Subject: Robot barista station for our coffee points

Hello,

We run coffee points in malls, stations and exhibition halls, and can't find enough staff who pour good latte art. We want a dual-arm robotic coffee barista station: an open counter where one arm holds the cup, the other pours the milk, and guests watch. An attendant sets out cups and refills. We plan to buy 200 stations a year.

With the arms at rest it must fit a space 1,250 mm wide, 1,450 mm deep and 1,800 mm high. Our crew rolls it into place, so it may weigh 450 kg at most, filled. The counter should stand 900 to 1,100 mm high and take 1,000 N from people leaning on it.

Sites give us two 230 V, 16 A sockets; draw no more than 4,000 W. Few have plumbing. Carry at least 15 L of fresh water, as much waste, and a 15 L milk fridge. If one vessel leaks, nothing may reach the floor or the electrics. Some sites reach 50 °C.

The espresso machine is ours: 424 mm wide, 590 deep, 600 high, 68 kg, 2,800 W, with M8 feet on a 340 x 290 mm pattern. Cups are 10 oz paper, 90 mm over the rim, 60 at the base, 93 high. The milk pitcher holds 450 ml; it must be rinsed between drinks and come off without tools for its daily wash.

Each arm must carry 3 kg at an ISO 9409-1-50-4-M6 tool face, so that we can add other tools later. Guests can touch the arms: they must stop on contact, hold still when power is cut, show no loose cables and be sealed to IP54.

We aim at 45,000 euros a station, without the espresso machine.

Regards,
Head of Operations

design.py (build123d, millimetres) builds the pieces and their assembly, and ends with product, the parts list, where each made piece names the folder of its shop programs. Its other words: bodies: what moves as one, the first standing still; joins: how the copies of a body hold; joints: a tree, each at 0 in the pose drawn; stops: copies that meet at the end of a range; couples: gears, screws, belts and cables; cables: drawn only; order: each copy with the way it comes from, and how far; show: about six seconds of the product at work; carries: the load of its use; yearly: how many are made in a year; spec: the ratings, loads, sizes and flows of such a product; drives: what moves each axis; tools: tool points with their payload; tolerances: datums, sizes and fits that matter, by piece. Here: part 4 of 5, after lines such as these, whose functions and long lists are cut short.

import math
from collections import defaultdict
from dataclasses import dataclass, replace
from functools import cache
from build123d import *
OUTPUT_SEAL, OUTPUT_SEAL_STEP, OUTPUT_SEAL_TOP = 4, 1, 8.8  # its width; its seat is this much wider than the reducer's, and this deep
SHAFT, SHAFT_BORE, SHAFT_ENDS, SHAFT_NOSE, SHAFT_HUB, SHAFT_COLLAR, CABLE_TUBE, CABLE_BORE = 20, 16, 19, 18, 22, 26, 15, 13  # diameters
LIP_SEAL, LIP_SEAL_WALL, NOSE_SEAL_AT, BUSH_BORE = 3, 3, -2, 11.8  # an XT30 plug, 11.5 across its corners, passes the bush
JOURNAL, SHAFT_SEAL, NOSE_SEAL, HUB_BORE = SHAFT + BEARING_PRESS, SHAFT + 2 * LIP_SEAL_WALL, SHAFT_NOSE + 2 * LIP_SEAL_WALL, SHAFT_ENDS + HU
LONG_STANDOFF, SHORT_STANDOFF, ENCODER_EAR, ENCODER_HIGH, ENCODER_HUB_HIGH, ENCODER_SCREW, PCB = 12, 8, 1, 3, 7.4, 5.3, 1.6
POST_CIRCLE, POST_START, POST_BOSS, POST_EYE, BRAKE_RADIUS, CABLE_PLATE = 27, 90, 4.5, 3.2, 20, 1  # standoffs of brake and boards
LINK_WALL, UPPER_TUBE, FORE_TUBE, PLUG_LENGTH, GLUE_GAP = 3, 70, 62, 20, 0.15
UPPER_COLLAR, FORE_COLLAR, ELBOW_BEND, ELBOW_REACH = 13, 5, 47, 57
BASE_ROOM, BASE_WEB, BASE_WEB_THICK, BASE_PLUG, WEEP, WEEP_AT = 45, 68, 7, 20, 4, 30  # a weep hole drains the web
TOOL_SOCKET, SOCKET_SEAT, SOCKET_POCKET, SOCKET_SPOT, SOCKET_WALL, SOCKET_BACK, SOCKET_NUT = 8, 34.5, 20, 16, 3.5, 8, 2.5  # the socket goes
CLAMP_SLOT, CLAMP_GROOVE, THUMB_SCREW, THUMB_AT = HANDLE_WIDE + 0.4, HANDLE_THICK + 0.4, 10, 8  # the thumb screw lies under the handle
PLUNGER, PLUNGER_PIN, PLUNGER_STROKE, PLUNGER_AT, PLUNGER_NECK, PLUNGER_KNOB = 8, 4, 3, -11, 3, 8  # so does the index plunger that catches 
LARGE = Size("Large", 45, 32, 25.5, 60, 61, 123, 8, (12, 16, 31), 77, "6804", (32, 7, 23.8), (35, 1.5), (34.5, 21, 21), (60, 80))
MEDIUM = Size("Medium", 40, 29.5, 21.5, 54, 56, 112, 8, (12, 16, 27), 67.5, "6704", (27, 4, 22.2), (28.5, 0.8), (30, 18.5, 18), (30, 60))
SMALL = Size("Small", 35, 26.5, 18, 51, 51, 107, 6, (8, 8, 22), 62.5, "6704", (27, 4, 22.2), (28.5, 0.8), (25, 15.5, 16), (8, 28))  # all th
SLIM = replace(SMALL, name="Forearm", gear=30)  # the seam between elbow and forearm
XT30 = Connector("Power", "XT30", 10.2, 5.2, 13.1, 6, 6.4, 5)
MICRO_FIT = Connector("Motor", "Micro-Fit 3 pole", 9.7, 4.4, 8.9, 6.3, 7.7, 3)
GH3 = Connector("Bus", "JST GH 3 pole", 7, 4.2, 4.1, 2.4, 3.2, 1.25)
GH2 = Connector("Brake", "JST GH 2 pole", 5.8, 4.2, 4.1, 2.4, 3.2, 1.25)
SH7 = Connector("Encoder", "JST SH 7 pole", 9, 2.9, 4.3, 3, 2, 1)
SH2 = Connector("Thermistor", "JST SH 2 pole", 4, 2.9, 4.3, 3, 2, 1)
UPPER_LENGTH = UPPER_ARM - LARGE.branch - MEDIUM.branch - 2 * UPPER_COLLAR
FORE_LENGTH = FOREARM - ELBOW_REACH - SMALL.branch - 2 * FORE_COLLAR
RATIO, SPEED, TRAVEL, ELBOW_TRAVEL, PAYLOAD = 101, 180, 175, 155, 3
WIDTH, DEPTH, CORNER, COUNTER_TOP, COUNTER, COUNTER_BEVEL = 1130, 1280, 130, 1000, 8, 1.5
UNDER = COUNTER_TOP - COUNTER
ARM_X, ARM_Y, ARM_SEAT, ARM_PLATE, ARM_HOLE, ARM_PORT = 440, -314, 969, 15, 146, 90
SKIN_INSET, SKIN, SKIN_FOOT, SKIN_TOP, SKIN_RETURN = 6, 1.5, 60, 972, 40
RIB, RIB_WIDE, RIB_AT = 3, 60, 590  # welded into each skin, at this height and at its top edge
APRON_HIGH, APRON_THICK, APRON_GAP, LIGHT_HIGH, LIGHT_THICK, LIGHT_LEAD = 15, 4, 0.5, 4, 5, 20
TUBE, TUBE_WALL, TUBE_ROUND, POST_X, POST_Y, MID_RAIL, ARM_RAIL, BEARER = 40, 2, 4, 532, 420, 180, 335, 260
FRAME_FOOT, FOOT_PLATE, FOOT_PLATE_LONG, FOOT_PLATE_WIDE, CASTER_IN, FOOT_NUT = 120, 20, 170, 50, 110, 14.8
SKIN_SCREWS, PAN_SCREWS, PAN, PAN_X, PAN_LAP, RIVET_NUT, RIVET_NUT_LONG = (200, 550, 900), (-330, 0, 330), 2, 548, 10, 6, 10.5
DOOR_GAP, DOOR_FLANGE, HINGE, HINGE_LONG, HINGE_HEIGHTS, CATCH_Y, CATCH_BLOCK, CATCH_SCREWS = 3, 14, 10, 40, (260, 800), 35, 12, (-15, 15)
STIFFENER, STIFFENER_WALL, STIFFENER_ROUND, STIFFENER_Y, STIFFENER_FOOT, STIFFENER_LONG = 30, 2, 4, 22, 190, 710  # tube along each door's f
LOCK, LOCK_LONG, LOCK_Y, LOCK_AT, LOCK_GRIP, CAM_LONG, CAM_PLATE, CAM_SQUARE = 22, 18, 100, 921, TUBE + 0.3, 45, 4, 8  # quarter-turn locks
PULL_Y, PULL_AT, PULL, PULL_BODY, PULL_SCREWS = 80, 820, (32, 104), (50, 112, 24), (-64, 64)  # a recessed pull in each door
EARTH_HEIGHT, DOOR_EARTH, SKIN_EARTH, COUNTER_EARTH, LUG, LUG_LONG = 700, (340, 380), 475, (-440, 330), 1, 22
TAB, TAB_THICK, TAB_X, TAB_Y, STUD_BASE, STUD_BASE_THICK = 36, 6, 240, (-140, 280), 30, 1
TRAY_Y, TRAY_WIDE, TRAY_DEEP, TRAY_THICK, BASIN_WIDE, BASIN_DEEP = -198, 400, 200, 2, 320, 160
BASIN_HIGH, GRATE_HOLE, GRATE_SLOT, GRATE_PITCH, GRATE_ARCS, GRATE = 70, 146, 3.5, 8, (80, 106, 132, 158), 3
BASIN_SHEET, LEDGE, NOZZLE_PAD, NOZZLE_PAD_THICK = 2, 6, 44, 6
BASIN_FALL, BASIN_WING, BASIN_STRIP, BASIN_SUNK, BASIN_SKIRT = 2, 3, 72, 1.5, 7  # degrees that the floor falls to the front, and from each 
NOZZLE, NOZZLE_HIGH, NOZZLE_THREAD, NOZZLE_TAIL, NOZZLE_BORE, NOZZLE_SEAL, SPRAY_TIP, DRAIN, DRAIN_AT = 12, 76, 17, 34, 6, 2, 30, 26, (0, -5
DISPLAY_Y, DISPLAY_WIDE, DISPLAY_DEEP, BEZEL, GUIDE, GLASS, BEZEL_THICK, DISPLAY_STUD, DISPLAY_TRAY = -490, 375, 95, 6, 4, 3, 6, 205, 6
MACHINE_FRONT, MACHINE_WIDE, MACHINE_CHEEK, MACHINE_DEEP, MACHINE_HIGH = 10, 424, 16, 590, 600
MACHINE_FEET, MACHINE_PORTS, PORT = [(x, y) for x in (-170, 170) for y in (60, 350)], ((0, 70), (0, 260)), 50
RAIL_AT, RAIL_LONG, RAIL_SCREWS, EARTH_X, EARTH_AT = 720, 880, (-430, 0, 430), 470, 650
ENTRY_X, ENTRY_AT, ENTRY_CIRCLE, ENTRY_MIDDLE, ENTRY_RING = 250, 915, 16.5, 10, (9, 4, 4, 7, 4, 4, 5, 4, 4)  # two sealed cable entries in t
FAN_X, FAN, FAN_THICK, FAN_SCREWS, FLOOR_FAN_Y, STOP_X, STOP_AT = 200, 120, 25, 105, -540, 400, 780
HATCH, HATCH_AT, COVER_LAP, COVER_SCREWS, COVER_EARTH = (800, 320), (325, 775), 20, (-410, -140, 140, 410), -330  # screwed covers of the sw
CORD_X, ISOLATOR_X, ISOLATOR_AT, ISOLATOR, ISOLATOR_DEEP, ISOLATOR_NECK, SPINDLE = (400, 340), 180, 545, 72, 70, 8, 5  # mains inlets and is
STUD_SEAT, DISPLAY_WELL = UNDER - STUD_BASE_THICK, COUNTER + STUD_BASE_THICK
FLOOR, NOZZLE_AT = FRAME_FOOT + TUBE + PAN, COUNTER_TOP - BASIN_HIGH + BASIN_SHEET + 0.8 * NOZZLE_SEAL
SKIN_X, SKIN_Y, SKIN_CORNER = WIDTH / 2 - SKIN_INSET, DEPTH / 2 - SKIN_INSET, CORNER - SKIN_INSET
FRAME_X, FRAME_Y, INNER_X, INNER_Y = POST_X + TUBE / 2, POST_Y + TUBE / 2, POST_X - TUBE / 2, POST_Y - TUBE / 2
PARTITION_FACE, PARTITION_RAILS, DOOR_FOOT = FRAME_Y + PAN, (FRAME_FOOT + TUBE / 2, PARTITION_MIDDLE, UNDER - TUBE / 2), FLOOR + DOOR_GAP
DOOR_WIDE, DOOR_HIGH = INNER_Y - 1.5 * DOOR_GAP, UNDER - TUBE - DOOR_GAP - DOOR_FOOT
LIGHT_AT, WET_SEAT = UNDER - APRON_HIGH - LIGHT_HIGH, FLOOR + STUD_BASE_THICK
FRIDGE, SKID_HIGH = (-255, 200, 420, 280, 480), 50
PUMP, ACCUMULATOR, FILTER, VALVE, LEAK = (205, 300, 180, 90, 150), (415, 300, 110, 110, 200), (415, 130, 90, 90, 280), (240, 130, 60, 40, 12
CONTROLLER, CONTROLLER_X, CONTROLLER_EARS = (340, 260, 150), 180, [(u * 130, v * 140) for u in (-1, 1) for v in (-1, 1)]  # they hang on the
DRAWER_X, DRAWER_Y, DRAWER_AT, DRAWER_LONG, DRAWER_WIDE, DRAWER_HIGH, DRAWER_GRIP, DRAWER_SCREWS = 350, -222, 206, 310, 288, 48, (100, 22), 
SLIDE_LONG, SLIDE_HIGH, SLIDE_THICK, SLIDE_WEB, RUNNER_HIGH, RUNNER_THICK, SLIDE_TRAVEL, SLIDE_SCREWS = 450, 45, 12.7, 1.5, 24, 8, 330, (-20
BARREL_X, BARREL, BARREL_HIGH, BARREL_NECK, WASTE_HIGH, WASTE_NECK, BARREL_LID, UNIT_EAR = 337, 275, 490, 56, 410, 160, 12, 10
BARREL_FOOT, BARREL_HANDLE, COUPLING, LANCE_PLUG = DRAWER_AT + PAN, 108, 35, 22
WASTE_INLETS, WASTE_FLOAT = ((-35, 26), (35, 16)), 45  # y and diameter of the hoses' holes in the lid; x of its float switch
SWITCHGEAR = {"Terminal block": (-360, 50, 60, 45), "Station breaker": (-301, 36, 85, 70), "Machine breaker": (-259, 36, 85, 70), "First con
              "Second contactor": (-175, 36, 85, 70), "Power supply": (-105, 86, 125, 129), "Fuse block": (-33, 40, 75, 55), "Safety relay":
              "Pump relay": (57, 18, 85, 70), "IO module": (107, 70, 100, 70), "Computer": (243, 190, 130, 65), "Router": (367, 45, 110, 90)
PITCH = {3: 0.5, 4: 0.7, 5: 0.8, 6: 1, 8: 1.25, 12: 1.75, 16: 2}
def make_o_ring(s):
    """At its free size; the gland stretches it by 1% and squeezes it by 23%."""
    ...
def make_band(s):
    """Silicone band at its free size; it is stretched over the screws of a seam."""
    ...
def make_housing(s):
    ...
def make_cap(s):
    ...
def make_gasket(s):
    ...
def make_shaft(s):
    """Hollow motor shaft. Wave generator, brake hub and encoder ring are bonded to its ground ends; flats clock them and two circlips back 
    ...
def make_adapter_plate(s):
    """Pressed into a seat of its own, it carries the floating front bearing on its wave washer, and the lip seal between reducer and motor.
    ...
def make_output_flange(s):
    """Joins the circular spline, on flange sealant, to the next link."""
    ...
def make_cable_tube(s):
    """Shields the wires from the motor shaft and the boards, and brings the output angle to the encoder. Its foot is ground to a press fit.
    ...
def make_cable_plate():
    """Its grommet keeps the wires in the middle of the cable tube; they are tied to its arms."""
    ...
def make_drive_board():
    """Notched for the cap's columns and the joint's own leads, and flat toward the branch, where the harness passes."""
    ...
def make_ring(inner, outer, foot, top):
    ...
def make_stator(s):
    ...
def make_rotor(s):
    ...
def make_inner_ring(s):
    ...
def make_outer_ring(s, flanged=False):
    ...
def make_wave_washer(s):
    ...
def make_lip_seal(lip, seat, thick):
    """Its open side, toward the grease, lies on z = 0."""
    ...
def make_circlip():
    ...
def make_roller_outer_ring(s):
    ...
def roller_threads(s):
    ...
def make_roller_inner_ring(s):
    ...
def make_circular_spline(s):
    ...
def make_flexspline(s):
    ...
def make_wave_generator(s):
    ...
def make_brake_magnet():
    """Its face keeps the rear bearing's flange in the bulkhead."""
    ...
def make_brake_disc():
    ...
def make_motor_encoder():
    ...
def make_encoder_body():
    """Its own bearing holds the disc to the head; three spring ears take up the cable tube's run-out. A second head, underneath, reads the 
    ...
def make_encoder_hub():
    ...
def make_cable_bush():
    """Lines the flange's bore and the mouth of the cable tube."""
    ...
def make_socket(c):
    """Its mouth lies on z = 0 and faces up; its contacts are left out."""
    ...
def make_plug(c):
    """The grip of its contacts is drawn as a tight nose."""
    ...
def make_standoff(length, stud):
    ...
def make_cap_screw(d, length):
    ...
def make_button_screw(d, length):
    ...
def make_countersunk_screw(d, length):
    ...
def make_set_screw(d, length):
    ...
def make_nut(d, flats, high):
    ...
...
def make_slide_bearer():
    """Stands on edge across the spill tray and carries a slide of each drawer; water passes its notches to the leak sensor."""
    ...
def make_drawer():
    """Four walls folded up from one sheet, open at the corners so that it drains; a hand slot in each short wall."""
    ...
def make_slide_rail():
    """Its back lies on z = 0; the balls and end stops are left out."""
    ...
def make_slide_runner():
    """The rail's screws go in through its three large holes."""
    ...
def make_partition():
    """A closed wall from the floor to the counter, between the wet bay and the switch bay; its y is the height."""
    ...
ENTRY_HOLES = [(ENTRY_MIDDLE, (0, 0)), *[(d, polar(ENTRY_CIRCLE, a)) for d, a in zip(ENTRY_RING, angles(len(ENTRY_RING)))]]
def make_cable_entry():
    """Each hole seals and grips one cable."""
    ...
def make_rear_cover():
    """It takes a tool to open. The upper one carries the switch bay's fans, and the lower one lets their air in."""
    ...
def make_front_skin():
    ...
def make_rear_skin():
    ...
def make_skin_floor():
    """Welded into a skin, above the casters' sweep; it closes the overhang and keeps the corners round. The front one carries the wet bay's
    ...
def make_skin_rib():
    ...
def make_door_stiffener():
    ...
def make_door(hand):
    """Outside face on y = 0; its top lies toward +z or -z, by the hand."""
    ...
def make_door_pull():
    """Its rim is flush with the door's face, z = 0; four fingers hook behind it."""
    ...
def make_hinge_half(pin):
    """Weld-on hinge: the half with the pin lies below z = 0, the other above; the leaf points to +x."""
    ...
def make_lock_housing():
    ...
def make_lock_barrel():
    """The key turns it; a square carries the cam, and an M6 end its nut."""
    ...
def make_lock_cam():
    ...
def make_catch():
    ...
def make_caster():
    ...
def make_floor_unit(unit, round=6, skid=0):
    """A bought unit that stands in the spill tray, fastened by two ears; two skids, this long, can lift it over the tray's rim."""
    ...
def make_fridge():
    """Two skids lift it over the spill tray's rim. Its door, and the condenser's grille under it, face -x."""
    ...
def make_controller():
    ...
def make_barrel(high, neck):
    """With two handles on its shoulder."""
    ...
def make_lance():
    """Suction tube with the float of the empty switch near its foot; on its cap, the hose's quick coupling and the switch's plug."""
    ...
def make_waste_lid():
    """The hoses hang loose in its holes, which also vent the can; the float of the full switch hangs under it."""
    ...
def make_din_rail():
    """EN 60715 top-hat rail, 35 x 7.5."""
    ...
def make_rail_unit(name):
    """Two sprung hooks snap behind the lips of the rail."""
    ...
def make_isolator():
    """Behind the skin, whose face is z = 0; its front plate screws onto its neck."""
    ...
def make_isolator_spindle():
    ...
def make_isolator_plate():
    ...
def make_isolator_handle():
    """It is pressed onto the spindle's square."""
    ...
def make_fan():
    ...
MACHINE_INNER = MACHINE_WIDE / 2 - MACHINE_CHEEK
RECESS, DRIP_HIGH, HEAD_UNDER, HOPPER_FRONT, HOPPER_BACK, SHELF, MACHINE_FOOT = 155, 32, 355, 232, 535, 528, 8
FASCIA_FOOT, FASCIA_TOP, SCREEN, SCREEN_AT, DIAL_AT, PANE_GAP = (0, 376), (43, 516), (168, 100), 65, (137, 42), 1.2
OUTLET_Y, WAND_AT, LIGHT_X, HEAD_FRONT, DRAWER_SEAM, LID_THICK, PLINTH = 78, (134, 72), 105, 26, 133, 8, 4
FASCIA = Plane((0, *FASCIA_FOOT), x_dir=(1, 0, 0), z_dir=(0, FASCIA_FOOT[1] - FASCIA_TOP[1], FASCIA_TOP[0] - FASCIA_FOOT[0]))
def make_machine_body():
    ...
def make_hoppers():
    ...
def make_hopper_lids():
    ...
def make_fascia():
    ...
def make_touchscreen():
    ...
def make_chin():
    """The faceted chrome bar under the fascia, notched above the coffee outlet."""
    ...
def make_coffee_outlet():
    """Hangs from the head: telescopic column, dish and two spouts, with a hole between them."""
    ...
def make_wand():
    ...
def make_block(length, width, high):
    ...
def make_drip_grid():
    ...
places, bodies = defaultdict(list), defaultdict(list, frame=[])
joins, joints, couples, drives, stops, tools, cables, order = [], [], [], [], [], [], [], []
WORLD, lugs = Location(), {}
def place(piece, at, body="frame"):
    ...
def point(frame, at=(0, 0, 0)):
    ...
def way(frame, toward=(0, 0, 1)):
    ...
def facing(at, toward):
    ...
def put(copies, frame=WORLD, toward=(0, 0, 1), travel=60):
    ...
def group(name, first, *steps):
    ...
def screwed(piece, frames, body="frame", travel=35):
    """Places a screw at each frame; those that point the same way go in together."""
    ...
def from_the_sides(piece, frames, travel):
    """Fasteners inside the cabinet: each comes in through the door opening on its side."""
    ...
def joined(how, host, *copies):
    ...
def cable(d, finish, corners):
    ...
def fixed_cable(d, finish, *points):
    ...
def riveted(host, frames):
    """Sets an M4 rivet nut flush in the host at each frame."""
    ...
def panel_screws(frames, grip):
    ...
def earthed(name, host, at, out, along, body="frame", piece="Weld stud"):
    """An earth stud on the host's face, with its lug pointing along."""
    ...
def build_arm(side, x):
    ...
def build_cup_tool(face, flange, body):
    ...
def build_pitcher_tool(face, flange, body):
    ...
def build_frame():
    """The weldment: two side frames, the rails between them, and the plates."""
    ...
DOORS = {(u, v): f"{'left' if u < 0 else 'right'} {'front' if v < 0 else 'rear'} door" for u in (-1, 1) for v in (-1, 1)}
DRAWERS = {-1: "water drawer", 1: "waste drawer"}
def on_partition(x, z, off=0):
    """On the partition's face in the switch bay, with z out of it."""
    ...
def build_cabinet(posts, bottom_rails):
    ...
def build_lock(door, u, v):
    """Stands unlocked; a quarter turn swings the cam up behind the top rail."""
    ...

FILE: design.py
def build_doors(posts, top_rails):
    """Four lift-off doors on weld-on hinges; each shuts on a magnetic catch at its foot and one with a safety contact at its top, and is locked by a key."""
    for (u, v), post in posts.items():
        name, axis = DOORS[u, v], (u * (FRAME_X + HINGE / 2), v * (INNER_Y - DOOR_GAP / 2))
        middle = (u * FRAME_X, v * (DOOR_GAP + DOOR_WIDE) / 2, DOOR_FOOT + DOOR_HIGH / 2)
        door = place("Left hand door" if u * v < 0 else "Right hand door", Location(Plane(middle, x_dir=(0, -v, 0), z_dir=(0, 0, -u * v))), name)
        pins = [place("Hinge pin half", Location((*axis, z), (0, 0, 90 * v))) for z in HINGE_HEIGHTS]
        sockets = [place("Hinge socket half", Location((*axis, z), (0, 0, -90 * v)), name) for z in HINGE_HEIGHTS]
        under_rail = Location((u * POST_X, v * CATCH_Y, UNDER - TUBE), (0, 0, 90 - 90 * u))
        catch, screws = place("Door catch", under_rail), [under_rail * facing((0, y, 0), (0, 0, -1)) for y in CATCH_SCREWS]
        on_pan = Location((u * POST_X, v * CATCH_Y, FLOOR), (0, 0, 90 - 90 * u))
        foot_catch, stiffener = place("Foot catch", on_pan * Rot(180, 0, 0)), place("Door stiffener", (u * (FRAME_X - SKIN - STIFFENER / 2), v * STIFFENER_Y, STIFFENER_FOOT), name)
        locking, grip = build_lock(name, u, v), Location(Plane((u * FRAME_X, v * PULL_Y, PULL_AT), x_dir=(0, 1, 0), z_dir=(u, 0, 0)))
        pull = [put(place("Door pull", grip, name), grip, (0, 0, -1), 40), *screwed("Panel screw", [grip * Pos(0, y, 0) for y in PULL_SCREWS], name)]
        joined("weld", post, *pins)
        joined("weld", door, stiffener, *sockets)
        joints.append({"name": name, "type": "hinge", "on": "frame", "moves": name, "at": [*axis, HINGE_HEIGHTS[0]], "axis": [0, 0, u * v], "range": [0, 180],
                       "holds_by": "hand"})  # open, it swings free; shut, the catches' magnets and the lock hold it
        stops.extend([{"joint": name, "at": 0, "between": [door, catch]}, {"joint": name, "at": 180, "between": [sockets[0], post]}])
        order.extend([*riveted(top_rails[u], screws), put(catch, toward=(0, 0, -1)), *panel_screws(screws, 3),
                      put(foot_catch), *screwed("Catch screw", [on_pan * Pos(0, y, 3) for y in CATCH_SCREWS]),
                      group(name, door, put(stiffener, toward=(-u, 0, 0)), *[put([pin, socket], toward=(u, 0, 0)) for pin, socket in zip(pins, sockets)],
                            *earthed(name, door, (u * (FRAME_X - SKIN), v * DOOR_EARTH[0], DOOR_EARTH[1]), (-u, 0, 0), (0, 0, 1), name), *pull, *locking),
                      put(f"@{name}", toward=(u, 0, 0), travel=80)])


BASIN_FRAME = Location((0, TRAY_Y, COUNTER_TOP - BASIN_HIGH))
DRAIN_FRAME = BASIN_FRAME * Location(BASIN_FLOOR) * Pos(*DRAIN_AT)


def build_counter():
    down, halves = (0, 0, -1), [Location((0, 0, 0), (0, 0, a)) for a in (0, 180)]
    counter, display_studs = place("Counter", (0, 0, UNDER)), [(u * DISPLAY_STUD, DISPLAY_Y) for u in (-1, 1)]
    welded = [place("Counter stud", (x, y, UNDER)) for x, y in studs() + display_studs]
    aprons = [place("Apron", half * Pos(0, 0, UNDER - APRON_HIGH)) for half in halves]
    strips = [place("Light strip", half * Pos(0, 0, LIGHT_AT)) for half in halves]
    tray, tape, screen, bezel, guide, glass = (place(piece, (0, DISPLAY_Y, COUNTER_TOP - deep)) for piece, deep in (
        ("Display tray", DISPLAY_WELL + DISPLAY_TRAY), ("Display tape", DISPLAY_WELL), ("Display module", DISPLAY_WELL),
        ("Display bezel", BEZEL_THICK), ("Light guide", BEZEL_THICK), ("Display glass", GLASS)))
    flange, basin, grate = place("Tray flange", (0, TRAY_Y, COUNTER_TOP)), place("Basin", BASIN_FRAME), place("Grate", (0, TRAY_Y, COUNTER_TOP - GRATE))
    ends = [place("Basin end", BASIN_FRAME * Location(Plane((0, v * BASIN_DEEP / 2, -BASIN_SKIRT), x_dir=(-v, 0, 0), z_dir=(0, v, 0)))) for v in (-1, 1)]
    ledges = [place("Grate ledge", BASIN_FRAME * Pos(0, v * (BASIN_DEEP - LEDGE) / 2, BASIN_HIGH - GRATE - LEDGE / 2) * Rot(0, 90, 0)) for v in (-1, 1)]
    under_pad = BASIN_FRAME * Pos(0, 0, BASIN_SHEET - NOZZLE_PAD_THICK)
    pad, seat = place("Nozzle pad", under_pad), place("Drain seat", BASIN_FRAME * Location(BASIN_FLOOR) * Pos(0, 0, -BASIN_SHEET))
    joined("weld", counter, *welded, *aprons)
    joined("glue", tray, tape, screen)
    joined("glue", tape, bezel, guide)
    joined("glue", screen, glass)
    joined("weld", flange, basin, *ends)
    joined("weld", basin, *ends, pad, seat)
    joined("weld", ends[0], ledges[0], seat)
    joined("weld", ends[1], ledges[1])
    joined("glue", counter, flange)  # bedded in silicone, as is the gap round the display
    joins.extend([grate, ledge, "rests"] for ledge in ledges)
    for apron, strip in zip(aprons, strips):
        joined("glue", apron, strip)
    under = lambda spots, z: [facing((x, y, z), down) for x, y in spots]
    order.extend([group("display", tray, put(tape), put(screen), put(glass), put(guide), put(bezel)),
                  group("rinse tray", basin, put([pad, seat], toward=down), *[put(end, toward=(0, v, 0)) for v, end in zip((-1, 1), ends)], put(ledges), put(flange),
                        put(place("Nozzle seal", BASIN_FRAME * Pos(0, 0, BASIN_SHEET)), travel=110), {"put": [place("Drain", DRAIN_FRAME)], "path": [way(DRAIN_FRAME, (0, 0, 48)), [0, 20, 80]]},
                        put(place("Rinse nozzle", (0, TRAY_Y, NOZZLE_AT)), travel=120), put(place("Spray tip", (0, TRAY_Y, NOZZLE_AT + NOZZLE_HIGH))),
                        *screwed("Nozzle nut", [under_pad * Rot(180, 0, 0)], travel=60), *screwed("Drain nut", [DRAIN_FRAME * Pos(0, 0, -BASIN_SHEET) * Rot(180, 0, 0)], travel=60)),
                  group("counter", counter, put(welded, toward=down), put(aprons, toward=down), *earthed("counter", counter, (*COUNTER_EARTH, UNDER), down, (0, 1, 0), piece="Counter stud"),
                        put(strips, toward=down), put("@display", toward=down),
                        *screwed("Flange nut", under(display_studs, STUD_SEAT - DISPLAY_TRAY)),
                        {"put": [place("Counter grommet", (*port, COUNTER_TOP)) for port in MACHINE_PORTS], "in_place": "opened"}),
                  put("@counter"), *from_the_sides("Flange nut", under(studs(), STUD_SEAT - TAB_THICK), 50), put("@rinse tray", travel=130), put(grate, travel=80)])


def build_machine():
    """The bought espresso machine: only its outside is drawn, as solid parts."""
    at = Location((0, MACHINE_FRONT, COUNTER_TOP))
    fascia, hoppers = at * Location(FASCIA), (HOPPER_FRONT + HOPPER_BACK) / 2
    parts = [place("Espresso machine", at), place("Bean hoppers", at), place("Hopper lids", at * Pos(0, hoppers, MACHINE_HIGH - LID_THICK)), place("Machine fascia", fascia),
             place("Touchscreen", fascia), place("Machine chin", at), place("Fascia trim", fascia * Pos(0, 141, 0)), place("Coffee outlet", at * Pos(0, OUTLET_Y, HEAD_UNDER)),
             place("Drip grid", at * Pos(0, RECESS / 2 + 3, DRIP_HIGH - 2)), *[place(piece, fascia * Pos(u * DIAL_AT[0], DIAL_AT[1], 3)) for piece in ("Dial", "Dial button") for u in (-1, 1)],
             *[place("Wand", at * Pos(u * WAND_AT[0], WAND_AT[1], HEAD_UNDER)) for u in (-1, 1)], *[place("Machine light", at * Pos(u * LIGHT_X, RECESS - 1.5, DRIP_HIGH + 1)) for u in (-1, 1)]]
    order.extend([put(parts), *from_the_sides("Machine bolt", [facing((x, y, UNDER), (0, 0, -1)) for x, y in MACHINE_FEET], 70)])


def build_barrels():
    """With its drawer out, a barrel's neck stands clear of the counter, and lance or lid lift straight off."""
    for u, name, top, high, drawer in ((-1, "Water barrel", "Suction lance", BARREL_HIGH, "Drawer-1"), (1, "Waste can", "Waste lid", WASTE_HIGH, "Drawer-2")):
        barrel, lid = (place(piece, (u * BARREL_X, DRAWER_Y, BARREL_FOOT + z), DRAWERS[u]) for piece, z in ((name, 0), (top, high)))
        joined("rests", drawer, barrel)
        joined("rests", barrel, lid)
        order.extend([group(name.lower(), barrel, put(lid, travel=high)), {"put": [f"@{name.lower()}"], "path": [[0, 0, DRAWER_HIGH + 10], [u * WIDTH, 0, 0]]}])


MAINS, LOW, DATA, WATER, EARTH = "grey rubber", "blue rubber", "green rubber", "white rubber", "yellow rubber"


def terminal(name, dx, end, lane):
    """A terminal on the top (end 1) or the underside (end -1) of a unit on the DIN rail, and the corner of its cable's lane."""
    x, _, high, _ = SWITCHGEAR[name]
    y = PARTITION_FACE + 18 + 6 * (lane % 3)
    return [(x + dx, y, RAIL_AT + end * high / 2), (x + dx, y, RAIL_AT + end * (95 + 7 * lane))]


def through_entry(start, side, hole):
    """From a terminal's top round to its hole in a cable entry and through it; gives the diameter and the corners."""
    (d, spot), first = ENTRY_HOLES[hole], terminal(*start, 1, hole)[0]
    (x, _, z), back = point(on_partition(side * ENTRY_X, ENTRY_AT), (*spot, 0)), PARTITION_FACE + 90 + 5 * hole
    return d, [first, (*first[:2], z), (first[0], back, z), (x, back, z), (x, POST_Y, z), (x, INNER_Y - 30 - 8 * hole, z)]


def over(spot, z):
    return spot[0], spot[1], z


def unit_top(unit, dx=0):
    return unit[0] + dx, unit[1], WET_SEAT + unit[4]


def to_drawer(d, finish, u, fixed, moving):
    """A hose or lead whose loop follows a drawer out."""
    cable(d, finish, [*[("frame", p) for p in fixed], *[(DRAWERS[u], p) for p in moving]])


LANCE_TOP, LID_TOP = BARREL_FOOT + BARREL_HIGH + BARREL_LID + COUPLING, BARREL_FOOT + WASTE_HIGH + BARREL_LID


def wire_switch_bay():
    def between(d, finish, first, second, end, lane):
        fixed_cable(d, finish, *terminal(*first, end, lane), *terminal(*second, end, lane)[::-1])

    def outward(d, finish, start, lane, y, *rest):
        leg = terminal(*start, -1, lane)
        fixed_cable(d, finish, *leg, (leg[1][0], y, leg[1][2]), (rest[0][0], y, leg[1][2]), *rest)

    poles = SKIN_Y - SKIN - ISOLATOR_DEEP
    for k, (x, breaker) in enumerate(zip(CORD_X, ("Station breaker", "Machine breaker"))):
        pole, y, foot = 18 - 36 * k - ISOLATOR_X, PARTITION_FACE + 48 + 12 * k, terminal(breaker, 0, -1, k)[0]
        fixed_cable(9, MAINS, (-x, SKIN_Y - 30, ISOLATOR_AT), (-x, y, ISOLATOR_AT), (pole, y, ISOLATOR_AT - 18), (pole, poles, ISOLATOR_AT - 18))
        fixed_cable(9, MAINS, (pole, poles, ISOLATOR_AT + 18), (pole, foot[1], ISOLATOR_AT + 18), over(foot, ISOLATOR_AT + 18), foot)
    between(9, MAINS, ("Machine breaker", -10), ("First contactor", 10), 1, 0)
    between(9, MAINS, ("First contactor", -10), ("Second contactor", 10), -1, 0)
    between(9, MAINS, ("Station breaker", 10), ("Terminal block", 10), 1, 1)
    between(7, MAINS, ("Terminal block", 16), ("Power supply", -15), -1, 4)
    between(7, LOW, ("Power supply", 20), ("Fuse block", -15), 1, 0)
    for k, name in enumerate(("Safety relay", "Pump relay", "IO module", "Computer", "Router")):
        between(5, LOW, ("Fuse block", 16 - 6 * k), (name, -5), 1, 1 + k)
    for k, (name, dx) in enumerate((("First contactor", 13), ("Second contactor", -13), ("IO module", -28))):
        between(4, LOW, ("Safety relay", 8 * k - 20), (name, dx), 1, 6 + k)
    between(4, LOW, ("IO module", -20), ("Pump relay", 4), -1, 0)
    between(5, DATA, ("Computer", -70), ("IO module", 25), -1, 0)
    between(5, DATA, ("Computer", 80), ("Router", 0), -1, 0)
    for k, u in enumerate((-1, 1)):
        y, fan = PARTITION_FACE + CONTROLLER[2] / 2, SKIN_Y - FAN_THICK
        top = lambda dx: (u * CONTROLLER_X + dx, y, HATCH_AT[0] + CONTROLLER[1] / 2)
        outward(7, MAINS, ("Terminal block", 6 - 10 * k), 12 + k, y, top(-120))
        outward(5, LOW, ("Safety relay", 16 * u), 4 + k, y, top(-20))
        outward(5, DATA, ("Computer", 30 * k - 30), 9 + k, y, top(130))
        outward(4, LOW, ("IO module", 10 * u - 10), 1 + k, fan - 20, (u * FAN_X, fan - 20, HATCH_AT[1]), (u * FAN_X, fan, HATCH_AT[1]))
        riser = (u * ENTRY_X, y + 33, ENTRY_AT)
        fixed_cable(ENTRY_MIDDLE, "black rubber", over(riser, top(0)[2]), riser, (u * ENTRY_X, 0, ENTRY_AT), (u * ARM_X, ARM_Y, ENTRY_AT), (u * ARM_X, ARM_Y, ARM_SEAT + BASE_WEB - 45))


def wire_wet_bay():
    def lead(finish, start, side, hole, *rest):
        d, corners = through_entry(start, side, hole)
        fixed_cable(d, finish, *corners, *rest)

    def dripping(finish, start, hole, dx):
        """Down to a drip loop over the spill tray, and up through the counter to the espresso machine."""
        port = (MACHINE_PORTS[1][0] + dx, MACHINE_PORTS[1][1])
        lead(finish, start, -1, hole, over(through_entry(start, -1, hole)[1][-1], 790), over(port, 750), over(port, COUNTER_TOP + MACHINE_FOOT))

    dripping(MAINS, ("Second contactor", 4), 1, -10)
    dripping(DATA, ("Computer", 20), 7, 10)
    lead(MAINS, ("Terminal block", -2), -1, 4, over(unit_top(FRIDGE, 150), 760), unit_top(FRIDGE, 150))
    lead(LOW, ("Pump relay", 4), 1, 1, over(unit_top(PUMP, -30), 760), unit_top(PUMP, -30))
    lead(DATA, ("Computer", 85), 1, 4, (ENTRY_X - 30, -DEPTH / 4, 880), (0, DISPLAY_Y, 880), (0, DISPLAY_Y, STUD_SEAT))
    lead(LOW, ("IO module", 10), 1, 7, over(unit_top(VALVE), 700), unit_top(VALVE))
    lead(LOW, ("IO module", -18), 1, 9, over(unit_top(LEAK), 640), unit_top(LEAK))
    for k, (u, plug) in enumerate(((-1, (LANCE_PLUG - BARREL_X, DRAWER_Y, LANCE_TOP)), (1, (BARREL_X + WASTE_FLOAT, DRAWER_Y, LID_TOP)))):
        d, corners = through_entry(("IO module", 8 * k - 12), u, 2)
        to_drawer(d, LOW, u, [*corners, (u * 470, 160, 900), (u * 470, DRAWER_Y + 60, 930)], [(u * 200, DRAWER_Y + 60, 860), over(plug, 820), plug])
        lead(LOW, ("Safety relay", 10 + 4 * k), u, 3, (u * STOP_X, -440, 890), (u * STOP_X, -520, STOP_AT), (u * STOP_X, 45 - SKIN_Y, STOP_AT))
        lead(LOW, ("IO module", 20 + 8 * k), u, 5, (u * 420, -u * LIGHT_LEAD, 920), *[(u * x, -u * LIGHT_LEAD, LIGHT_AT + LIGHT_HIGH / 2) for x in (420, SKIN_X - LIGHT_THICK)])
        contact = lambda y: [(u * x, y, UNDER - TUBE - 11) for x in (INNER_X - 30, FRAME_X - SKIN - CATCH_BLOCK)]
        lead(LOW, ("Safety relay", 2 + 16 * k), u, 6, *contact(CATCH_Y + 5))
        fixed_cable(4, LOW, *contact(CATCH_Y - 5)[::-1], *contact(-CATCH_Y))
        lead(LOW, ("IO module", 4 * u), u, 8, (u * FAN_X, -300, 895), (u * FAN_X, FLOOR_FAN_Y, 895), (u * FAN_X, FLOOR_FAN_Y, FRAME_FOOT + PAN + FAN_THICK))


def lay_hoses():
    def hose(start, end, z):
        fixed_cable(9.5, WATER, start, over(start, z), over(end, z), end)

    (port_x, port_y), machine = MACHINE_PORTS[0], COUNTER_TOP + MACHINE_FOOT
    lance, pump = (-BARREL_X, DRAWER_Y, LANCE_TOP), unit_top(PUMP, -70)
    to_drawer(9.5, WATER, -1, [pump, over(pump, 700), (-440, 60, 880), (-440, DRAWER_Y + 100, 900)], [(-180, DRAWER_Y + 100, 850), over(lance, 830), lance])
    hose(unit_top(PUMP, 60), unit_top(ACCUMULATOR, -20), 440)
    hose(unit_top(ACCUMULATOR, 20), unit_top(FILTER, 25), 520)
    hose(unit_top(FILTER), unit_top(VALVE, 18), 560)
    hose(unit_top(FILTER, -25), (port_x + 12, port_y + 6, machine), 780)
    hose(unit_top(VALVE, -18), (0, TRAY_Y, NOZZLE_AT - NOZZLE_TAIL), 680)
    fixed_cable(8, WATER, unit_top(FRIDGE, 100), over(unit_top(FRIDGE, 100), 820), (port_x - 12, port_y + 6, 820), (port_x - 12, port_y + 6, machine))
    # both drains fall all the way, in a level loop that straightens as the drawer comes out
    basin, group_head = ([(BARREL_X, DRAWER_Y + y, LID_TOP + z) for z in (100, -70)] for y, _ in WASTE_INLETS)
    to_drawer(24, "grey rubber", 1, [point(DRAIN_FRAME, (0, 0, z)) for z in (-40, -115)] + [(90, 30, 785)], [(BARREL_X, 30, 755), *basin])
    to_drawer(14, "grey rubber", 1, [(port_x, port_y - 12, z) for z in (machine, 870)] + [(200, 200, 835)], [(BARREL_X + 60, 130, 800), *group_head])


def wire_earth():
    """The terminal block earths partition and frame. Doors, front skin and counter each have a strap to a post, rear skin and covers to the partition."""
    def leaving(name, lead):
        return [point(lugs[name], (LUG_LONG + x, 0, STUD_BASE_THICK + 2.5)) for x in (0, lead)]

    def strap(first, *corners):
        fixed_cable(3, EARTH, *first, *corners)

    start, (d, corners) = terminal("Terminal block", -20, -1, 0)[0], through_entry(("Terminal block", -18), -1, 9)
    strap([start, over(start, EARTH_AT - LUG_LONG - 20)], *leaving(("partition", -1), 20)[::-1])
    fixed_cable(d, EARTH, *corners, (-EARTH_X, INNER_Y - 20, 700), (-EARTH_X, INNER_Y - 20, EARTH_HEIGHT - LUG_LONG - 90), *leaving(("post", -1, 1), 90)[::-1])
    strap(leaving("counter", 25), (COUNTER_EARTH[0], COUNTER_EARTH[1] + LUG_LONG + 25, EARTH_HEIGHT - LUG_LONG - 70), *leaving(("post", -1, 1), 70)[::-1])
    strap(leaving(("post", -1, -1), 50), (3.5 - INNER_X, -SKIN_EARTH, EARTH_HEIGHT - LUG_LONG - 50), *leaving("Front skin", 50)[::-1])
    strap(leaving("Rear skin", EARTH_HEIGHT - EARTH_AT + 20), *leaving(("partition", 1), 20)[::-1])
    for name, lead, z in (("upper cover", 30, RIB_AT + 8), ("lower cover", 70, RIB_AT - 70)):
        strap(leaving(name, 30), (EARTH_X, PARTITION_FACE + 80, z), *leaving(("partition", 1), lead)[::-1])
    for (u, v), name in DOORS.items():
        beside_hinge = [(u * (INNER_X - 3.5), v * (INNER_Y - 15), EARTH_HEIGHT - 75), (u * POST_X, v * (INNER_Y - 15), EARTH_HEIGHT - 100)]
        loop = [(u * (POST_X - 10), v * (INNER_Y - 60), EARTH_HEIGHT - 200), *leaving(name, 40)[::-1]]
        cable(3, EARTH, [*[("frame", p) for p in leaving(("post", u, v), 30) + beside_hinge], *[(name, p) for p in loop]])


def build_all():
    posts, bottom_rails, top_rails = build_frame()
    build_cabinet(posts, bottom_rails)
    build_counter()
    build_machine()
    build_barrels()
    build_doors(posts, top_rails)
    build_cup_tool(*build_arm("left", -ARM_X))
    build_pitcher_tool(*build_arm("right", ARM_X))
    wire_switch_bay()
    wire_wet_bay()
    lay_hoses()
    wire_earth()


def copies(piece, shape):
    return [at * shape for at in places[piece]]


if __name__ == "__main__":
    build_all()
    assembly = Compound(children=[
        *copies("Post", make_frame_tube("Post")),  # Post
        *copies("Top side rail", make_frame_tube("Top side rail")),  # Top side rail
        *copies("Bottom side rail", make_frame_tube("Bottom side rail")),  # Bottom side rail
        *copies("Cross rail", make_frame_tube("Cross rail")),  # Cross rail
        *copies("Partition rail", make_frame_tube("Partition rail")),  # Partition rail
        *copies("Arm rail", make_frame_tube("Arm rail")),  # Arm rail
        *copies("Counter", make_counter()),  # Counter
        *copies("Foot plate", make_foot_plate()),  # Foot plate
        *copies("Arm plate", make_arm_plate()),  # Arm plate
        *copies("Counter tab", make_counter_tab()),  # Counter tab
        *copies("Partition", make_partition()),  # Partition
        *copies("Front skin", make_front_skin()),  # Front skin
        *copies("Rear skin", make_rear_skin()),  # Rear skin
        *copies("Rear cover", make_rear_cover()),  # Rear cover
        *copies("Skin floor", make_skin_floor()),  # Skin floor
        *copies("Skin rib", make_skin_rib()),  # Skin rib
        *copies("Door stiffener", make_door_stiffener()),  # Door stiffener
        *copies("Spill tray", make_spill_tray()),  # Spill tray
        *copies("Spill tray end", make_spill_tray_end()),  # Spill tray end
        *copies("Slide bearer", make_slide_bearer()),  # Slide bearer
        *copies("Drawer", make_drawer()),  # Drawer
        *copies("Slide rail", make_slide_rail()),  # Slide rail
        *copies("Slide runner", make_slide_runner()),  # Slide runner
        *copies("Drawer screw", make_button_screw(4, 8)),  # Drawer screw
        *copies("Spill tray stud", make_weld_stud()),  # Spill tray stud
        *copies("Spill tray nut", make_flange_nut()),  # Spill tray nut
        *copies("Left hand door", make_door(1)),  # Left hand door
        *copies("Right hand door", make_door(-1)),  # Right hand door
        *copies("Door pull", make_door_pull()),  # Door pull
        *copies("Lock housing", make_lock_housing()),  # Lock housing
        *copies("Lock barrel", make_lock_barrel()),  # Lock barrel
        *copies("Lock cam", make_lock_cam()),  # Lock cam
        *copies("Lock ring nut", make_nut(LOCK, 27, 4)),  # Lock ring nut
        *copies("Apron", make_apron()),  # Apron
        *copies("Light strip", make_light_strip()),  # Light strip
        *copies("Display tray", make_display_tray()),  # Display tray
        *copies("Display bezel", make_display_bezel()),  # Display bezel
        *copies("Light guide", make_light_guide()),  # Light guide
        *copies("Tray flange", make_tray_flange()),  # Tray flange
        *copies("Basin", make_basin()),  # Basin
        *copies("Basin end", make_basin_end()),  # Basin end
        *copies("Drain seat", make_drain_seat()),  # Drain seat
        *copies("Grate ledge", make_grate_ledge()),  # Grate ledge
        *copies("Nozzle pad", make_nozzle_pad()),  # Nozzle pad
        *copies("Grate", make_grate()),  # Grate
        *copies("Caster", make_caster()),  # Caster
        *copies("Fan", make_fan()),  # Fan
        *copies("Base", make_base()),  # Base
        *copies("Trim ring", make_trim_ring()),  # Trim ring
        *copies("Elbow", make_elbow()),  # Elbow
        *copies("Tool flange", make_tool_flange()),  # Tool flange
        *copies("Tool adapter", make_tool_adapter()),  # Tool adapter
        *copies("Cup cone", make_cup_cone()),  # Cup cone
        *copies("Cup band", make_cup_band()),  # Cup band
        *copies("Pitcher cone", make_pitcher_cone()),  # Pitcher cone
        *copies("Pitcher clamp", make_pitcher_clamp()),  # Pitcher clamp
        *copies("Pitcher", make_pitcher()),  # Pitcher
        *copies("Cable plate", make_cable_plate()),  # Cable plate
        *copies("Plate grommet", make_stepped((CABLE_TUBE + 3, -1.2, 0), (CABLE_TUBE, 0, CABLE_PLATE), (CABLE_TUBE + 3, CABLE_PLATE, CABLE_PLATE + 1.2), bore=12)),  # Plate grommet
        *copies("Cable bush", make_cable_bush()),  # Cable bush
        *copies("Shaft seal", make_lip_seal(SHAFT / 2, SHAFT_SEAL / 2, LIP_SEAL)),  # Shaft seal
        *copies("Nose seal", make_lip_seal(SHAFT_NOSE / 2, NOSE_SEAL / 2, LIP_SEAL)),  # Nose seal
        *copies("Circlip", make_circlip()),  # Circlip
        *copies("Power socket", make_socket(XT30)),  # Power socket
        *copies("Power plug", make_plug(XT30)),  # Power plug
        *copies("Motor socket", make_socket(MICRO_FIT)),  # Motor socket
        *copies("Motor plug", make_plug(MICRO_FIT)),  # Motor plug
        *copies("Bus socket", make_socket(GH3)),  # Bus socket
        *copies("Bus plug", make_plug(GH3)),  # Bus plug
        *copies("Brake socket", make_socket(GH2)),  # Brake socket
        *copies("Brake plug", make_plug(GH2)),  # Brake plug
        *copies("Encoder socket", make_socket(SH7)),  # Encoder socket
        *copies("Encoder plug", make_plug(SH7)),  # Encoder plug
        *copies("Thermistor socket", make_socket(SH2)),  # Thermistor socket
        *copies("Thermistor plug", make_plug(SH2)),  # Thermistor plug
        *copies("Drive board", make_drive_board()),  # Drive board
        *copies("Touchscreen", make_touchscreen()),  # Touchscreen
        *copies("Dial", make_ring(28, 30.5, 0, 1)),  # Dial
        *copies("Dial button", make_ring(11, 13.5, 0, 1)),  # Dial button
        *copies("Wand", make_wand()),  # Wand
        *copies("Coffee outlet", make_coffee_outlet()),  # Coffee outlet
        *copies("Drip grid", make_drip_grid()),  # Drip grid
        *copies("Hopper lids", make_hopper_lids()),  # Hopper lids
        *copies("Rinse nozzle", make_nozzle()),  # Rinse nozzle
        *copies("Nozzle seal", make_ring(NOZZLE / 2 + 0.1, 10, 0, NOZZLE_SEAL)),  # Nozzle seal
        *copies("Spray tip", make_spray_tip()),  # Spray tip
        *copies("Paper cup", make_cup()),  # Paper cup
        *copies("Espresso machine", make_machine_body()),  # Espresso machine
        *copies("Bean hoppers", make_hoppers()),  # Bean hoppers
        *copies("Machine fascia", make_fascia()),  # Machine fascia
        *copies("Machine chin", make_chin()),  # Machine chin
        *copies("Fascia trim", make_block(2 * MACHINE_INNER, 4, 3)),  # Fascia trim
        *copies("Machine light", make_block(5, 3, HEAD_UNDER - DRIP_HIGH - 18)),  # Machine light
        *copies("Display module", make_slot_ring(BEZEL + GUIDE + 1, 0, DISPLAY_WELL - GLASS)),  # Display module
        *copies("Display tape", make_slot_ring(0.5, BEZEL + GUIDE, DISPLAY_WELL - BEZEL_THICK)),  # Display tape
        *copies("Display glass", make_slot_ring(BEZEL + GUIDE + 1, 0, GLASS)),  # Display glass
        *copies("Hinge pin half", make_hinge_half(True)),  # Hinge pin half
        *copies("Hinge socket half", make_hinge_half(False)),  # Hinge socket half
        *copies("Door catch", make_catch()),  # Door catch
        *copies("Foot catch", make_catch()),  # Foot catch
        *copies("Catch screw", make_button_screw(4, 16)),  # Catch screw
        *copies("Levelling foot", make_stepped((60, 0, 18), (30, 18, 30), (16, 30, 135))),  # Levelling foot
        *copies("Foot lock nut", make_nut(16, 24, FOOT_NUT)),  # Foot lock nut
        *copies("Leak sensor", make_floor_unit(LEAK)),  # Leak sensor
        *copies("Fridge", make_fridge()),  # Fridge
        *copies("Pump", make_floor_unit(PUMP, 30, skid=15)),  # Pump
        *copies("Accumulator", make_floor_unit(ACCUMULATOR, 54)),  # Accumulator
        *copies("Water filter", make_floor_unit(FILTER, 44)),  # Water filter
        *copies("Rinse valve", make_floor_unit(VALVE, skid=15)),  # Rinse valve
        *copies("Arm controller", make_controller()),  # Arm controller
        *copies("Water barrel", make_barrel(BARREL_HIGH, BARREL_NECK)),  # Water barrel
        *copies("Suction lance", make_lance()),  # Suction lance
        *copies("Waste can", make_barrel(WASTE_HIGH, WASTE_NECK)),  # Waste can
        *copies("Waste lid", make_waste_lid()),  # Waste lid
        *copies("DIN rail", make_din_rail()),  # DIN rail
        *copies("Terminal block", make_rail_unit("Terminal block")),  # Terminal block
        *copies("Main isolator", make_isolator()),  # Main isolator
        *copies("Isolator spindle", make_isolator_spindle()),  # Isolator spindle
        *copies("Isolator plate", make_isolator_plate()),  # Isolator plate
        *copies("Isolator handle", make_isolator_handle()),  # Isolator handle
        *copies("Machine breaker", make_rail_unit("Machine breaker")),  # Machine breaker
        *copies("Station breaker", make_rail_unit("Station breaker")),  # Station breaker
        *copies("First contactor", make_rail_unit("First contactor")),  # First contactor
        *copies("Second contactor", make_rail_unit("Second contactor")),  # Second contactor
        *copies("Power supply", make_rail_unit("Power supply")),  # Power supply
        *copies("Fuse block", make_rail_unit("Fuse block")),  # Fuse block
        *copies("Pump relay", make_rail_unit("Pump relay")),  # Pump relay
        *copies("Safety relay", make_rail_unit("Safety relay")),  # Safety relay
        *copies("IO module", make_rail_unit("IO module")),  # IO module
        *copies("Computer", make_rail_unit("Computer")),  # Computer
        *copies("Router", make_rail_unit("Router")),  # Router
        *copies("Cable entry", make_cable_entry()),  # Cable entry
        *copies("Counter grommet", make_stepped((PORT + 8, -COUNTER - 2, -COUNTER), (PORT, -COUNTER, 0), (PORT + 8, 0, 6), bore=PORT - 6)),  # Counter grommet
        *copies("Rail grommet", make_stepped((11, -TUBE_WALL - 1, -TUBE_WALL), (8, -TUBE_WALL, 0), (11, 0, 1), bore=4.6)),  # Rail grommet
        *copies("Stop button", make_stepped((20, -45, -14), (22, -14, 0), (30, 0, 8), (40, 8, 20))),  # Stop button
        *copies("Button nut", make_ring(11, 14.5, -6, 0)),  # Button nut
        *copies("Mains inlet", make_stepped((16, -30, -12), (20, -12, 0), (30, 0, 12))),  # Mains inlet
        *copies("Inlet nut", make_ring(10, 14, -6, 0)),  # Inlet nut
        *copies("Drain", make_stepped((24, -40, -16), (DRAIN, -16, 0), (36, 0, 1.5), bore=19)),  # Drain
        *copies("Drain nut", make_nut(DRAIN, 32, 7)),  # Drain nut
        *copies("Nozzle nut", make_nut(NOZZLE, 18, 6)),  # Nozzle nut
        *copies("Weld stud", make_weld_stud()),  # Weld stud

        *copies("Counter stud", make_weld_stud()),  # Counter stud
        *copies("Flange nut", make_flange_nut()),  # Flange nut
        *copies("Clinch nut", make_stepped((6.4, -0.9, 0), (8.7, 0, 2), bore=5)),  # Clinch nut
        *copies("Panel screw", make_button_screw(4, 12)),  # Panel screw
        *copies("Rivet nut", make_rivet_nut()),  # Rivet nut
        *copies("Earth lug", make_earth_lug()),  # Earth lug
        *copies("Fan screw", make_button_screw(4, 12)),  # Fan screw
        *copies("Skin screw", make_cap_screw(5, 8)),  # Skin screw
        *copies("Machine bolt", make_cap_screw(8, 20)),  # Machine bolt
        *copies("Base plug", make_stepped((26, -45, 0), (BASE_PLUG, 0, 12))),  # Base plug
        *copies("Tool socket", make_tool_socket()),  # Tool socket
        *copies("Tool socket nut", make_nut(TOOL_SOCKET, 10, SOCKET_NUT)),  # Tool socket nut
        *copies("Plunger body, thread lock", make_plunger_body()),  # Plunger body, thread lock
        *copies("Plunger pin", make_plunger_pin()),  # Plunger pin
        *copies("Foot bolt, thread lock", make_cap_screw(8, 30)),  # Foot bolt, thread lock
        *copies("Dowel", make_dowel(6, 16)),  # Dowel
        *copies("Tool pin", make_dowel(6, 12)),  # Tool pin
        *copies("Clocking dowel", make_dowel(3, 8)),  # Clocking dowel
        *copies("Shoulder collar", make_collar(LARGE, UPPER_TUBE, UPPER_COLLAR)),  # Shoulder collar
        *copies("Elbow collar", make_collar(MEDIUM, UPPER_TUBE, UPPER_COLLAR)),  # Elbow collar
        *copies("Forearm collar", make_collar(SLIM, FORE_TUBE, FORE_COLLAR)),  # Forearm collar
        *copies("Wrist collar", make_collar(SMALL, FORE_TUBE, FORE_COLLAR)),  # Wrist collar
        *copies("Forearm seam band", make_band(SLIM)),  # Forearm seam band
        *copies("Forearm seam O-ring", make_o_ring(SLIM)),  # Forearm seam O-ring
        *copies("Upper arm tube", make_link_tube(UPPER_TUBE, UPPER_LENGTH)),  # Upper arm tube
        *copies("Forearm tube", make_link_tube(FORE_TUBE, FORE_LENGTH)),  # Forearm tube
        *copies("Encoder body", make_encoder_body()),  # Encoder body
        *copies("Encoder hub", make_encoder_hub()),  # Encoder hub
        *copies("Encoder set screw", make_set_screw(3, 3)),  # Encoder set screw
        *copies("Motor encoder ring", make_motor_encoder()),  # Motor encoder ring
        *copies("Long standoff", make_standoff(LONG_STANDOFF, 8)),  # Long standoff
        *copies("Short standoff", make_standoff(SHORT_STANDOFF, 6)),  # Short standoff
        *copies("Seam screw, thread lock", make_countersunk_screw(3, 8)),  # Seam screw, thread lock
        *copies("Reducer screw, thread lock", make_cap_screw(3, 25)),  # Reducer screw, thread lock
        *copies("Output screw, thread lock", make_cap_screw(3, 20)),  # Output screw, thread lock
        *copies("Cable plate screw, thread lock", make_button_screw(3, 6)),  # Cable plate screw, thread lock
        *copies("Cap screw 30 mm, nylon patch", make_cap_screw(3, 30)),  # Cap screw 30 mm, nylon patch
        *copies("Cap screw 40 mm, nylon patch", make_cap_screw(3, 40)),  # Cap screw 40 mm, nylon patch
        *copies("Tool bolt, thread lock", make_cap_screw(6, 12)),  # Tool bolt, thread lock
        *copies("Tang screw, thread lock", make_cap_screw(3, 8)),  # Tang screw, thread lock
        *copies("Clamp screw, thread lock", make_cap_screw(4, 25)),  # Clamp screw, thread lock
        *copies("Thumb screw", make_stepped((4, -THUMB_SCREW, 0), (16, 0, 3.5))),  # Thumb screw
        *copies("Bearing 6804 inner ring", make_inner_ring(LARGE)),  # Bearing 6804 inner ring
        *copies("Bearing 6804 outer ring", make_outer_ring(LARGE)),  # Bearing 6804 outer ring
        *copies("Wave washer 6804", make_wave_washer(LARGE)),  # Wave washer 6804
        *copies("Flanged bearing 6804 inner ring", make_inner_ring(LARGE)),  # Flanged bearing 6804 inner ring
        *copies("Flanged bearing 6804 outer ring", make_outer_ring(LARGE, True)),  # Flanged bearing 6804 outer ring
        *copies("Bearing 6704 inner ring", make_inner_ring(SMALL)),  # Bearing 6704 inner ring
        *copies("Bearing 6704 outer ring", make_outer_ring(SMALL)),  # Bearing 6704 outer ring
        *copies("Wave washer 6704", make_wave_washer(SMALL)),  # Wave washer 6704
        *copies("Flanged bearing 6704 inner ring", make_inner_ring(SMALL)),  # Flanged bearing 6704 inner ring
        *copies("Flanged bearing 6704 outer ring", make_outer_ring(SMALL, True)),  # Flanged bearing 6704 outer ring
        *copies("Large housing", make_housing(LARGE)),  # Large housing
        *copies("Large cap", make_cap(LARGE)),  # Large cap
        *copies("Large cap gasket", make_gasket(LARGE)),  # Large cap gasket
        *copies("Large seam band", make_band(LARGE)),  # Large seam band
        *copies("Large seam O-ring", make_o_ring(LARGE)),  # Large seam O-ring
        *copies("Large motor shaft", make_shaft(LARGE)),  # Large motor shaft
        *copies("Large adapter plate", make_adapter_plate(LARGE)),  # Large adapter plate
        *copies("Large output flange", make_output_flange(LARGE)),  # Large output flange
        *copies("Large cable tube", make_cable_tube(LARGE)),  # Large cable tube
        *copies("Large motor stator", make_stator(LARGE)),  # Large motor stator
        *copies("Large motor rotor", make_rotor(LARGE)),  # Large motor rotor
        *copies("Large output seal", make_lip_seal(LARGE.spline, LARGE.seal_seat, OUTPUT_SEAL)),  # Large output seal
        *copies("Large wave generator", make_wave_generator(LARGE)),  # Large wave generator
        *copies("Large flexspline", make_flexspline(LARGE)),  # Large flexspline
        *copies("Large circular spline", make_circular_spline(LARGE)),  # Large circular spline
        *copies("Large crossed roller outer ring", make_roller_outer_ring(LARGE)),  # Large crossed roller outer ring
        *copies("Large crossed roller inner ring", make_roller_inner_ring(LARGE)),  # Large crossed roller inner ring
        *copies("Large brake magnet", make_brake_magnet()),  # Large brake magnet
        *copies("Large brake disc", make_brake_disc()),  # Large brake disc
        *copies("Medium housing", make_housing(MEDIUM)),  # Medium housing
        *copies("Medium cap", make_cap(MEDIUM)),  # Medium cap
        *copies("Medium cap gasket", make_gasket(MEDIUM)),  # Medium cap gasket
        *copies("Medium seam band", make_band(MEDIUM)),  # Medium seam band
        *copies("Medium seam O-ring", make_o_ring(MEDIUM)),  # Medium seam O-ring
        *copies("Medium motor shaft", make_shaft(MEDIUM)),  # Medium motor shaft
        *copies("Medium adapter plate", make_adapter_plate(MEDIUM)),  # Medium adapter plate
        *copies("Medium output flange", make_output_flange(MEDIUM)),  # Medium output flange
        *copies("Medium cable tube", make_cable_tube(MEDIUM)),  # Medium cable tube
        *copies("Medium motor stator", make_stator(MEDIUM)),  # Medium motor stator
        *copies("Medium motor rotor", make_rotor(MEDIUM)),  # Medium motor rotor
        *copies("Medium output seal", make_lip_seal(MEDIUM.spline, MEDIUM.seal_seat, OUTPUT_SEAL)),  # Medium output seal
        *copies("Medium wave generator", make_wave_generator(MEDIUM)),  # Medium wave generator
        *copies("Medium flexspline", make_flexspline(MEDIUM)),  # Medium flexspline
        *copies("Medium circular spline", make_circular_spline(MEDIUM)),  # Medium circular spline
        *copies("Medium crossed roller outer ring", make_roller_outer_ring(MEDIUM)),  # Medium crossed roller outer ring
        *copies("Medium crossed roller inner ring", make_roller_inner_ring(MEDIUM)),  # Medium crossed roller inner ring
        *copies("Medium brake magnet", make_brake_magnet()),  # Medium brake magnet
        *copies("Medium brake disc", make_brake_disc()),  # Medium brake disc
        *copies("Small housing", make_housing(SMALL)),  # Small housing
        *copies("Small cap", make_cap(SMALL)),  # Small cap
        *copies("Small cap gasket", make_gasket(SMALL)),  # Small cap gasket
        *copies("Small seam band", make_band(SMALL)),  # Small seam band
        *copies("Small seam O-ring", make_o_ring(SMALL)),  # Small seam O-ring
        *copies("Small motor shaft", make_shaft(SMALL)),  # Small motor shaft
        *copies("Small adapter plate", make_adapter_plate(SMALL)),  # Small adapter plate
        *copies("Small output flange", make_output_flange(SMALL)),  # Small output flange
        *copies("Small cable tube", make_cable_tube(SMALL)),  # Small cable tube
        *copies("Small motor stator", make_stator(SMALL)),  # Small motor stator
        *copies("Small motor rotor", make_rotor(SMALL)),  # Small motor rotor
        *copies("Small output seal", make_lip_seal(SMALL.spline, SMALL.seal_seat, OUTPUT_SEAL)),  # Small output seal
        *copies("Small wave generator", make_wave_generator(SMALL)),  # Small wave generator
        *copies("Small flexspline", make_flexspline(SMALL)),  # Small flexspline
        *copies("Small circular spline", make_circular_spline(SMALL)),  # Small circular spline
        *copies("Small crossed roller outer ring", make_roller_outer_ring(SMALL)),  # Small crossed roller outer ring
        *copies("Small crossed roller inner ring", make_roller_inner_ring(SMALL)),  # Small crossed roller inner ring
        *copies("Small brake magnet", make_brake_magnet()),  # Small brake magnet
        *copies("Small brake disc", make_brake_disc()),  # Small brake disc
    ])


# ---------------------------------------------------------------- the product
def made(name, material, finish, **more):
    return {name: {"folder": name.lower().replace(" ", "_"), "material": material, "finish": finish, **more}}


def bought(name, what, finish=None, material=None, grams=None, **more):
    return {name: {key: value for key, value in dict(bought=what, finish=finish, material=material, grams=grams, **more).items() if value is not None}}


def thread(male, d, pitch, start, end):
    return {"male": male, "d": d, "pitch": pitch, "from": list(start), "to": list(end)}


def threads(holes):
    return [thread(False, h.tap, PITCH[h.tap], h.at, Vector(h.at) + Vector(h.along) * h.tap_depth) for h in holes if h.tap]


def axial(male, d, pitch, foot, top, x=0, y=0):
    return thread(male, d, pitch, (x, y, foot), (x, y, top))


ARM_PAINT, BAND_GREY, CABINET_PAINT, COUNTER_PAINT = "#55565b paint", "#6a6b70 plastic", "#1b1b1d paint", "#3b3c3f paint"
ALLOY, STEEL, STAINLESS, SHEET, CAST = "aluminium 6061-T6", "mild steel S235", "stainless steel 304", "steel DC01", "aluminium A356"
MARINE = "aluminium 5052-H32"
INDEX_PLUNGER = f"stainless mini index plunger M{PLUNGER} x 1, pin {PLUNGER_PIN}, stroke {PLUNGER_STROKE}, spring 4 to 10 N"
SLIDE = f"stainless ball-bearing drawer slide {SLIDE_LONG} long, {SLIDE_TRAVEL} travel, 45 kg a pair, with end stops and hold-in detent"
MAIN_SWITCH = "panel-mounted main switch 4 pole 230 V 32 A, 22 mm fixing"
QUARTER_TURN = "quarter-turn lock with key, 22 mm, grip 40"
ENCODER = "absolute hollow-shaft encoder, bore 15, 3.3 V, 20 bit, SPI, with its own bearing, spring ears and a second head for a motor ring"
MACHINE = "Eversys Cameo espresso machine 230 V 2800 W, with its own thermostats and thermal cut-outs"


def joint_pieces(s, gear, watts, brake, grams):
    n, bearing = s.name, "steel"
    motor = f"frameless torque motor {2 * s.stator[0]:g} x {s.stator[2]}, 48 V {watts} W, with a 10k thermistor in its winding"
    pin_brake = f"spring-applied pin brake 48 V 4 W, star wheel that slips at {brake} N m"
    reducer = f"strain wave reducer size {gear}, ratio {RATIO}, high-torque hat type with crossed-roller output bearing"
    return (made(f"{n} housing", CAST, ARM_PAINT) | made(f"{n} cap", "PC-ABS", ARM_PAINT) | made(f"{n} cap gasket", "rubber EPDM", "black rubber")
            | made(f"{n} seam band", "silicone", BAND_GREY) | made(f"{n} motor shaft", "alloy steel 42CrMo4", "steel")
            | made(f"{n} adapter plate", ALLOY, "aluminium") | made(f"{n} output flange", "aluminium 7075-T6", "aluminium") | made(f"{n} cable tube", STAINLESS, "stainless steel")
            | bought(f"{n} motor stator", motor, "copper", "copper", grams[0]) | bought(f"{n} motor rotor", motor, "blackened steel", bearing, grams[1])
            | bought(f"{n} output seal", f"slim rotary lip seal {2 * s.spline} x {2 * s.seal_seat} x {OUTPUT_SEAL}, steel cased", "black rubber", "rubber NBR", 12)
            | bought(f"{n} wave generator", reducer, "steel", bearing, grams[2]) | bought(f"{n} flexspline", reducer, "blackened steel", bearing, grams[3])
            | bought(f"{n} circular spline", reducer, "steel", bearing, grams[4]) | bought(f"{n} crossed roller outer ring", reducer, "steel", bearing, grams[5])
            | bought(f"{n} crossed roller inner ring", reducer, "steel", bearing, grams[6], threads=threads(roller_threads(s)))
            | bought(f"{n} brake magnet", pin_brake, "blackened steel", bearing, 55)
            | bought(f"{n} brake disc", pin_brake, "steel", bearing, 15))


pieces = (
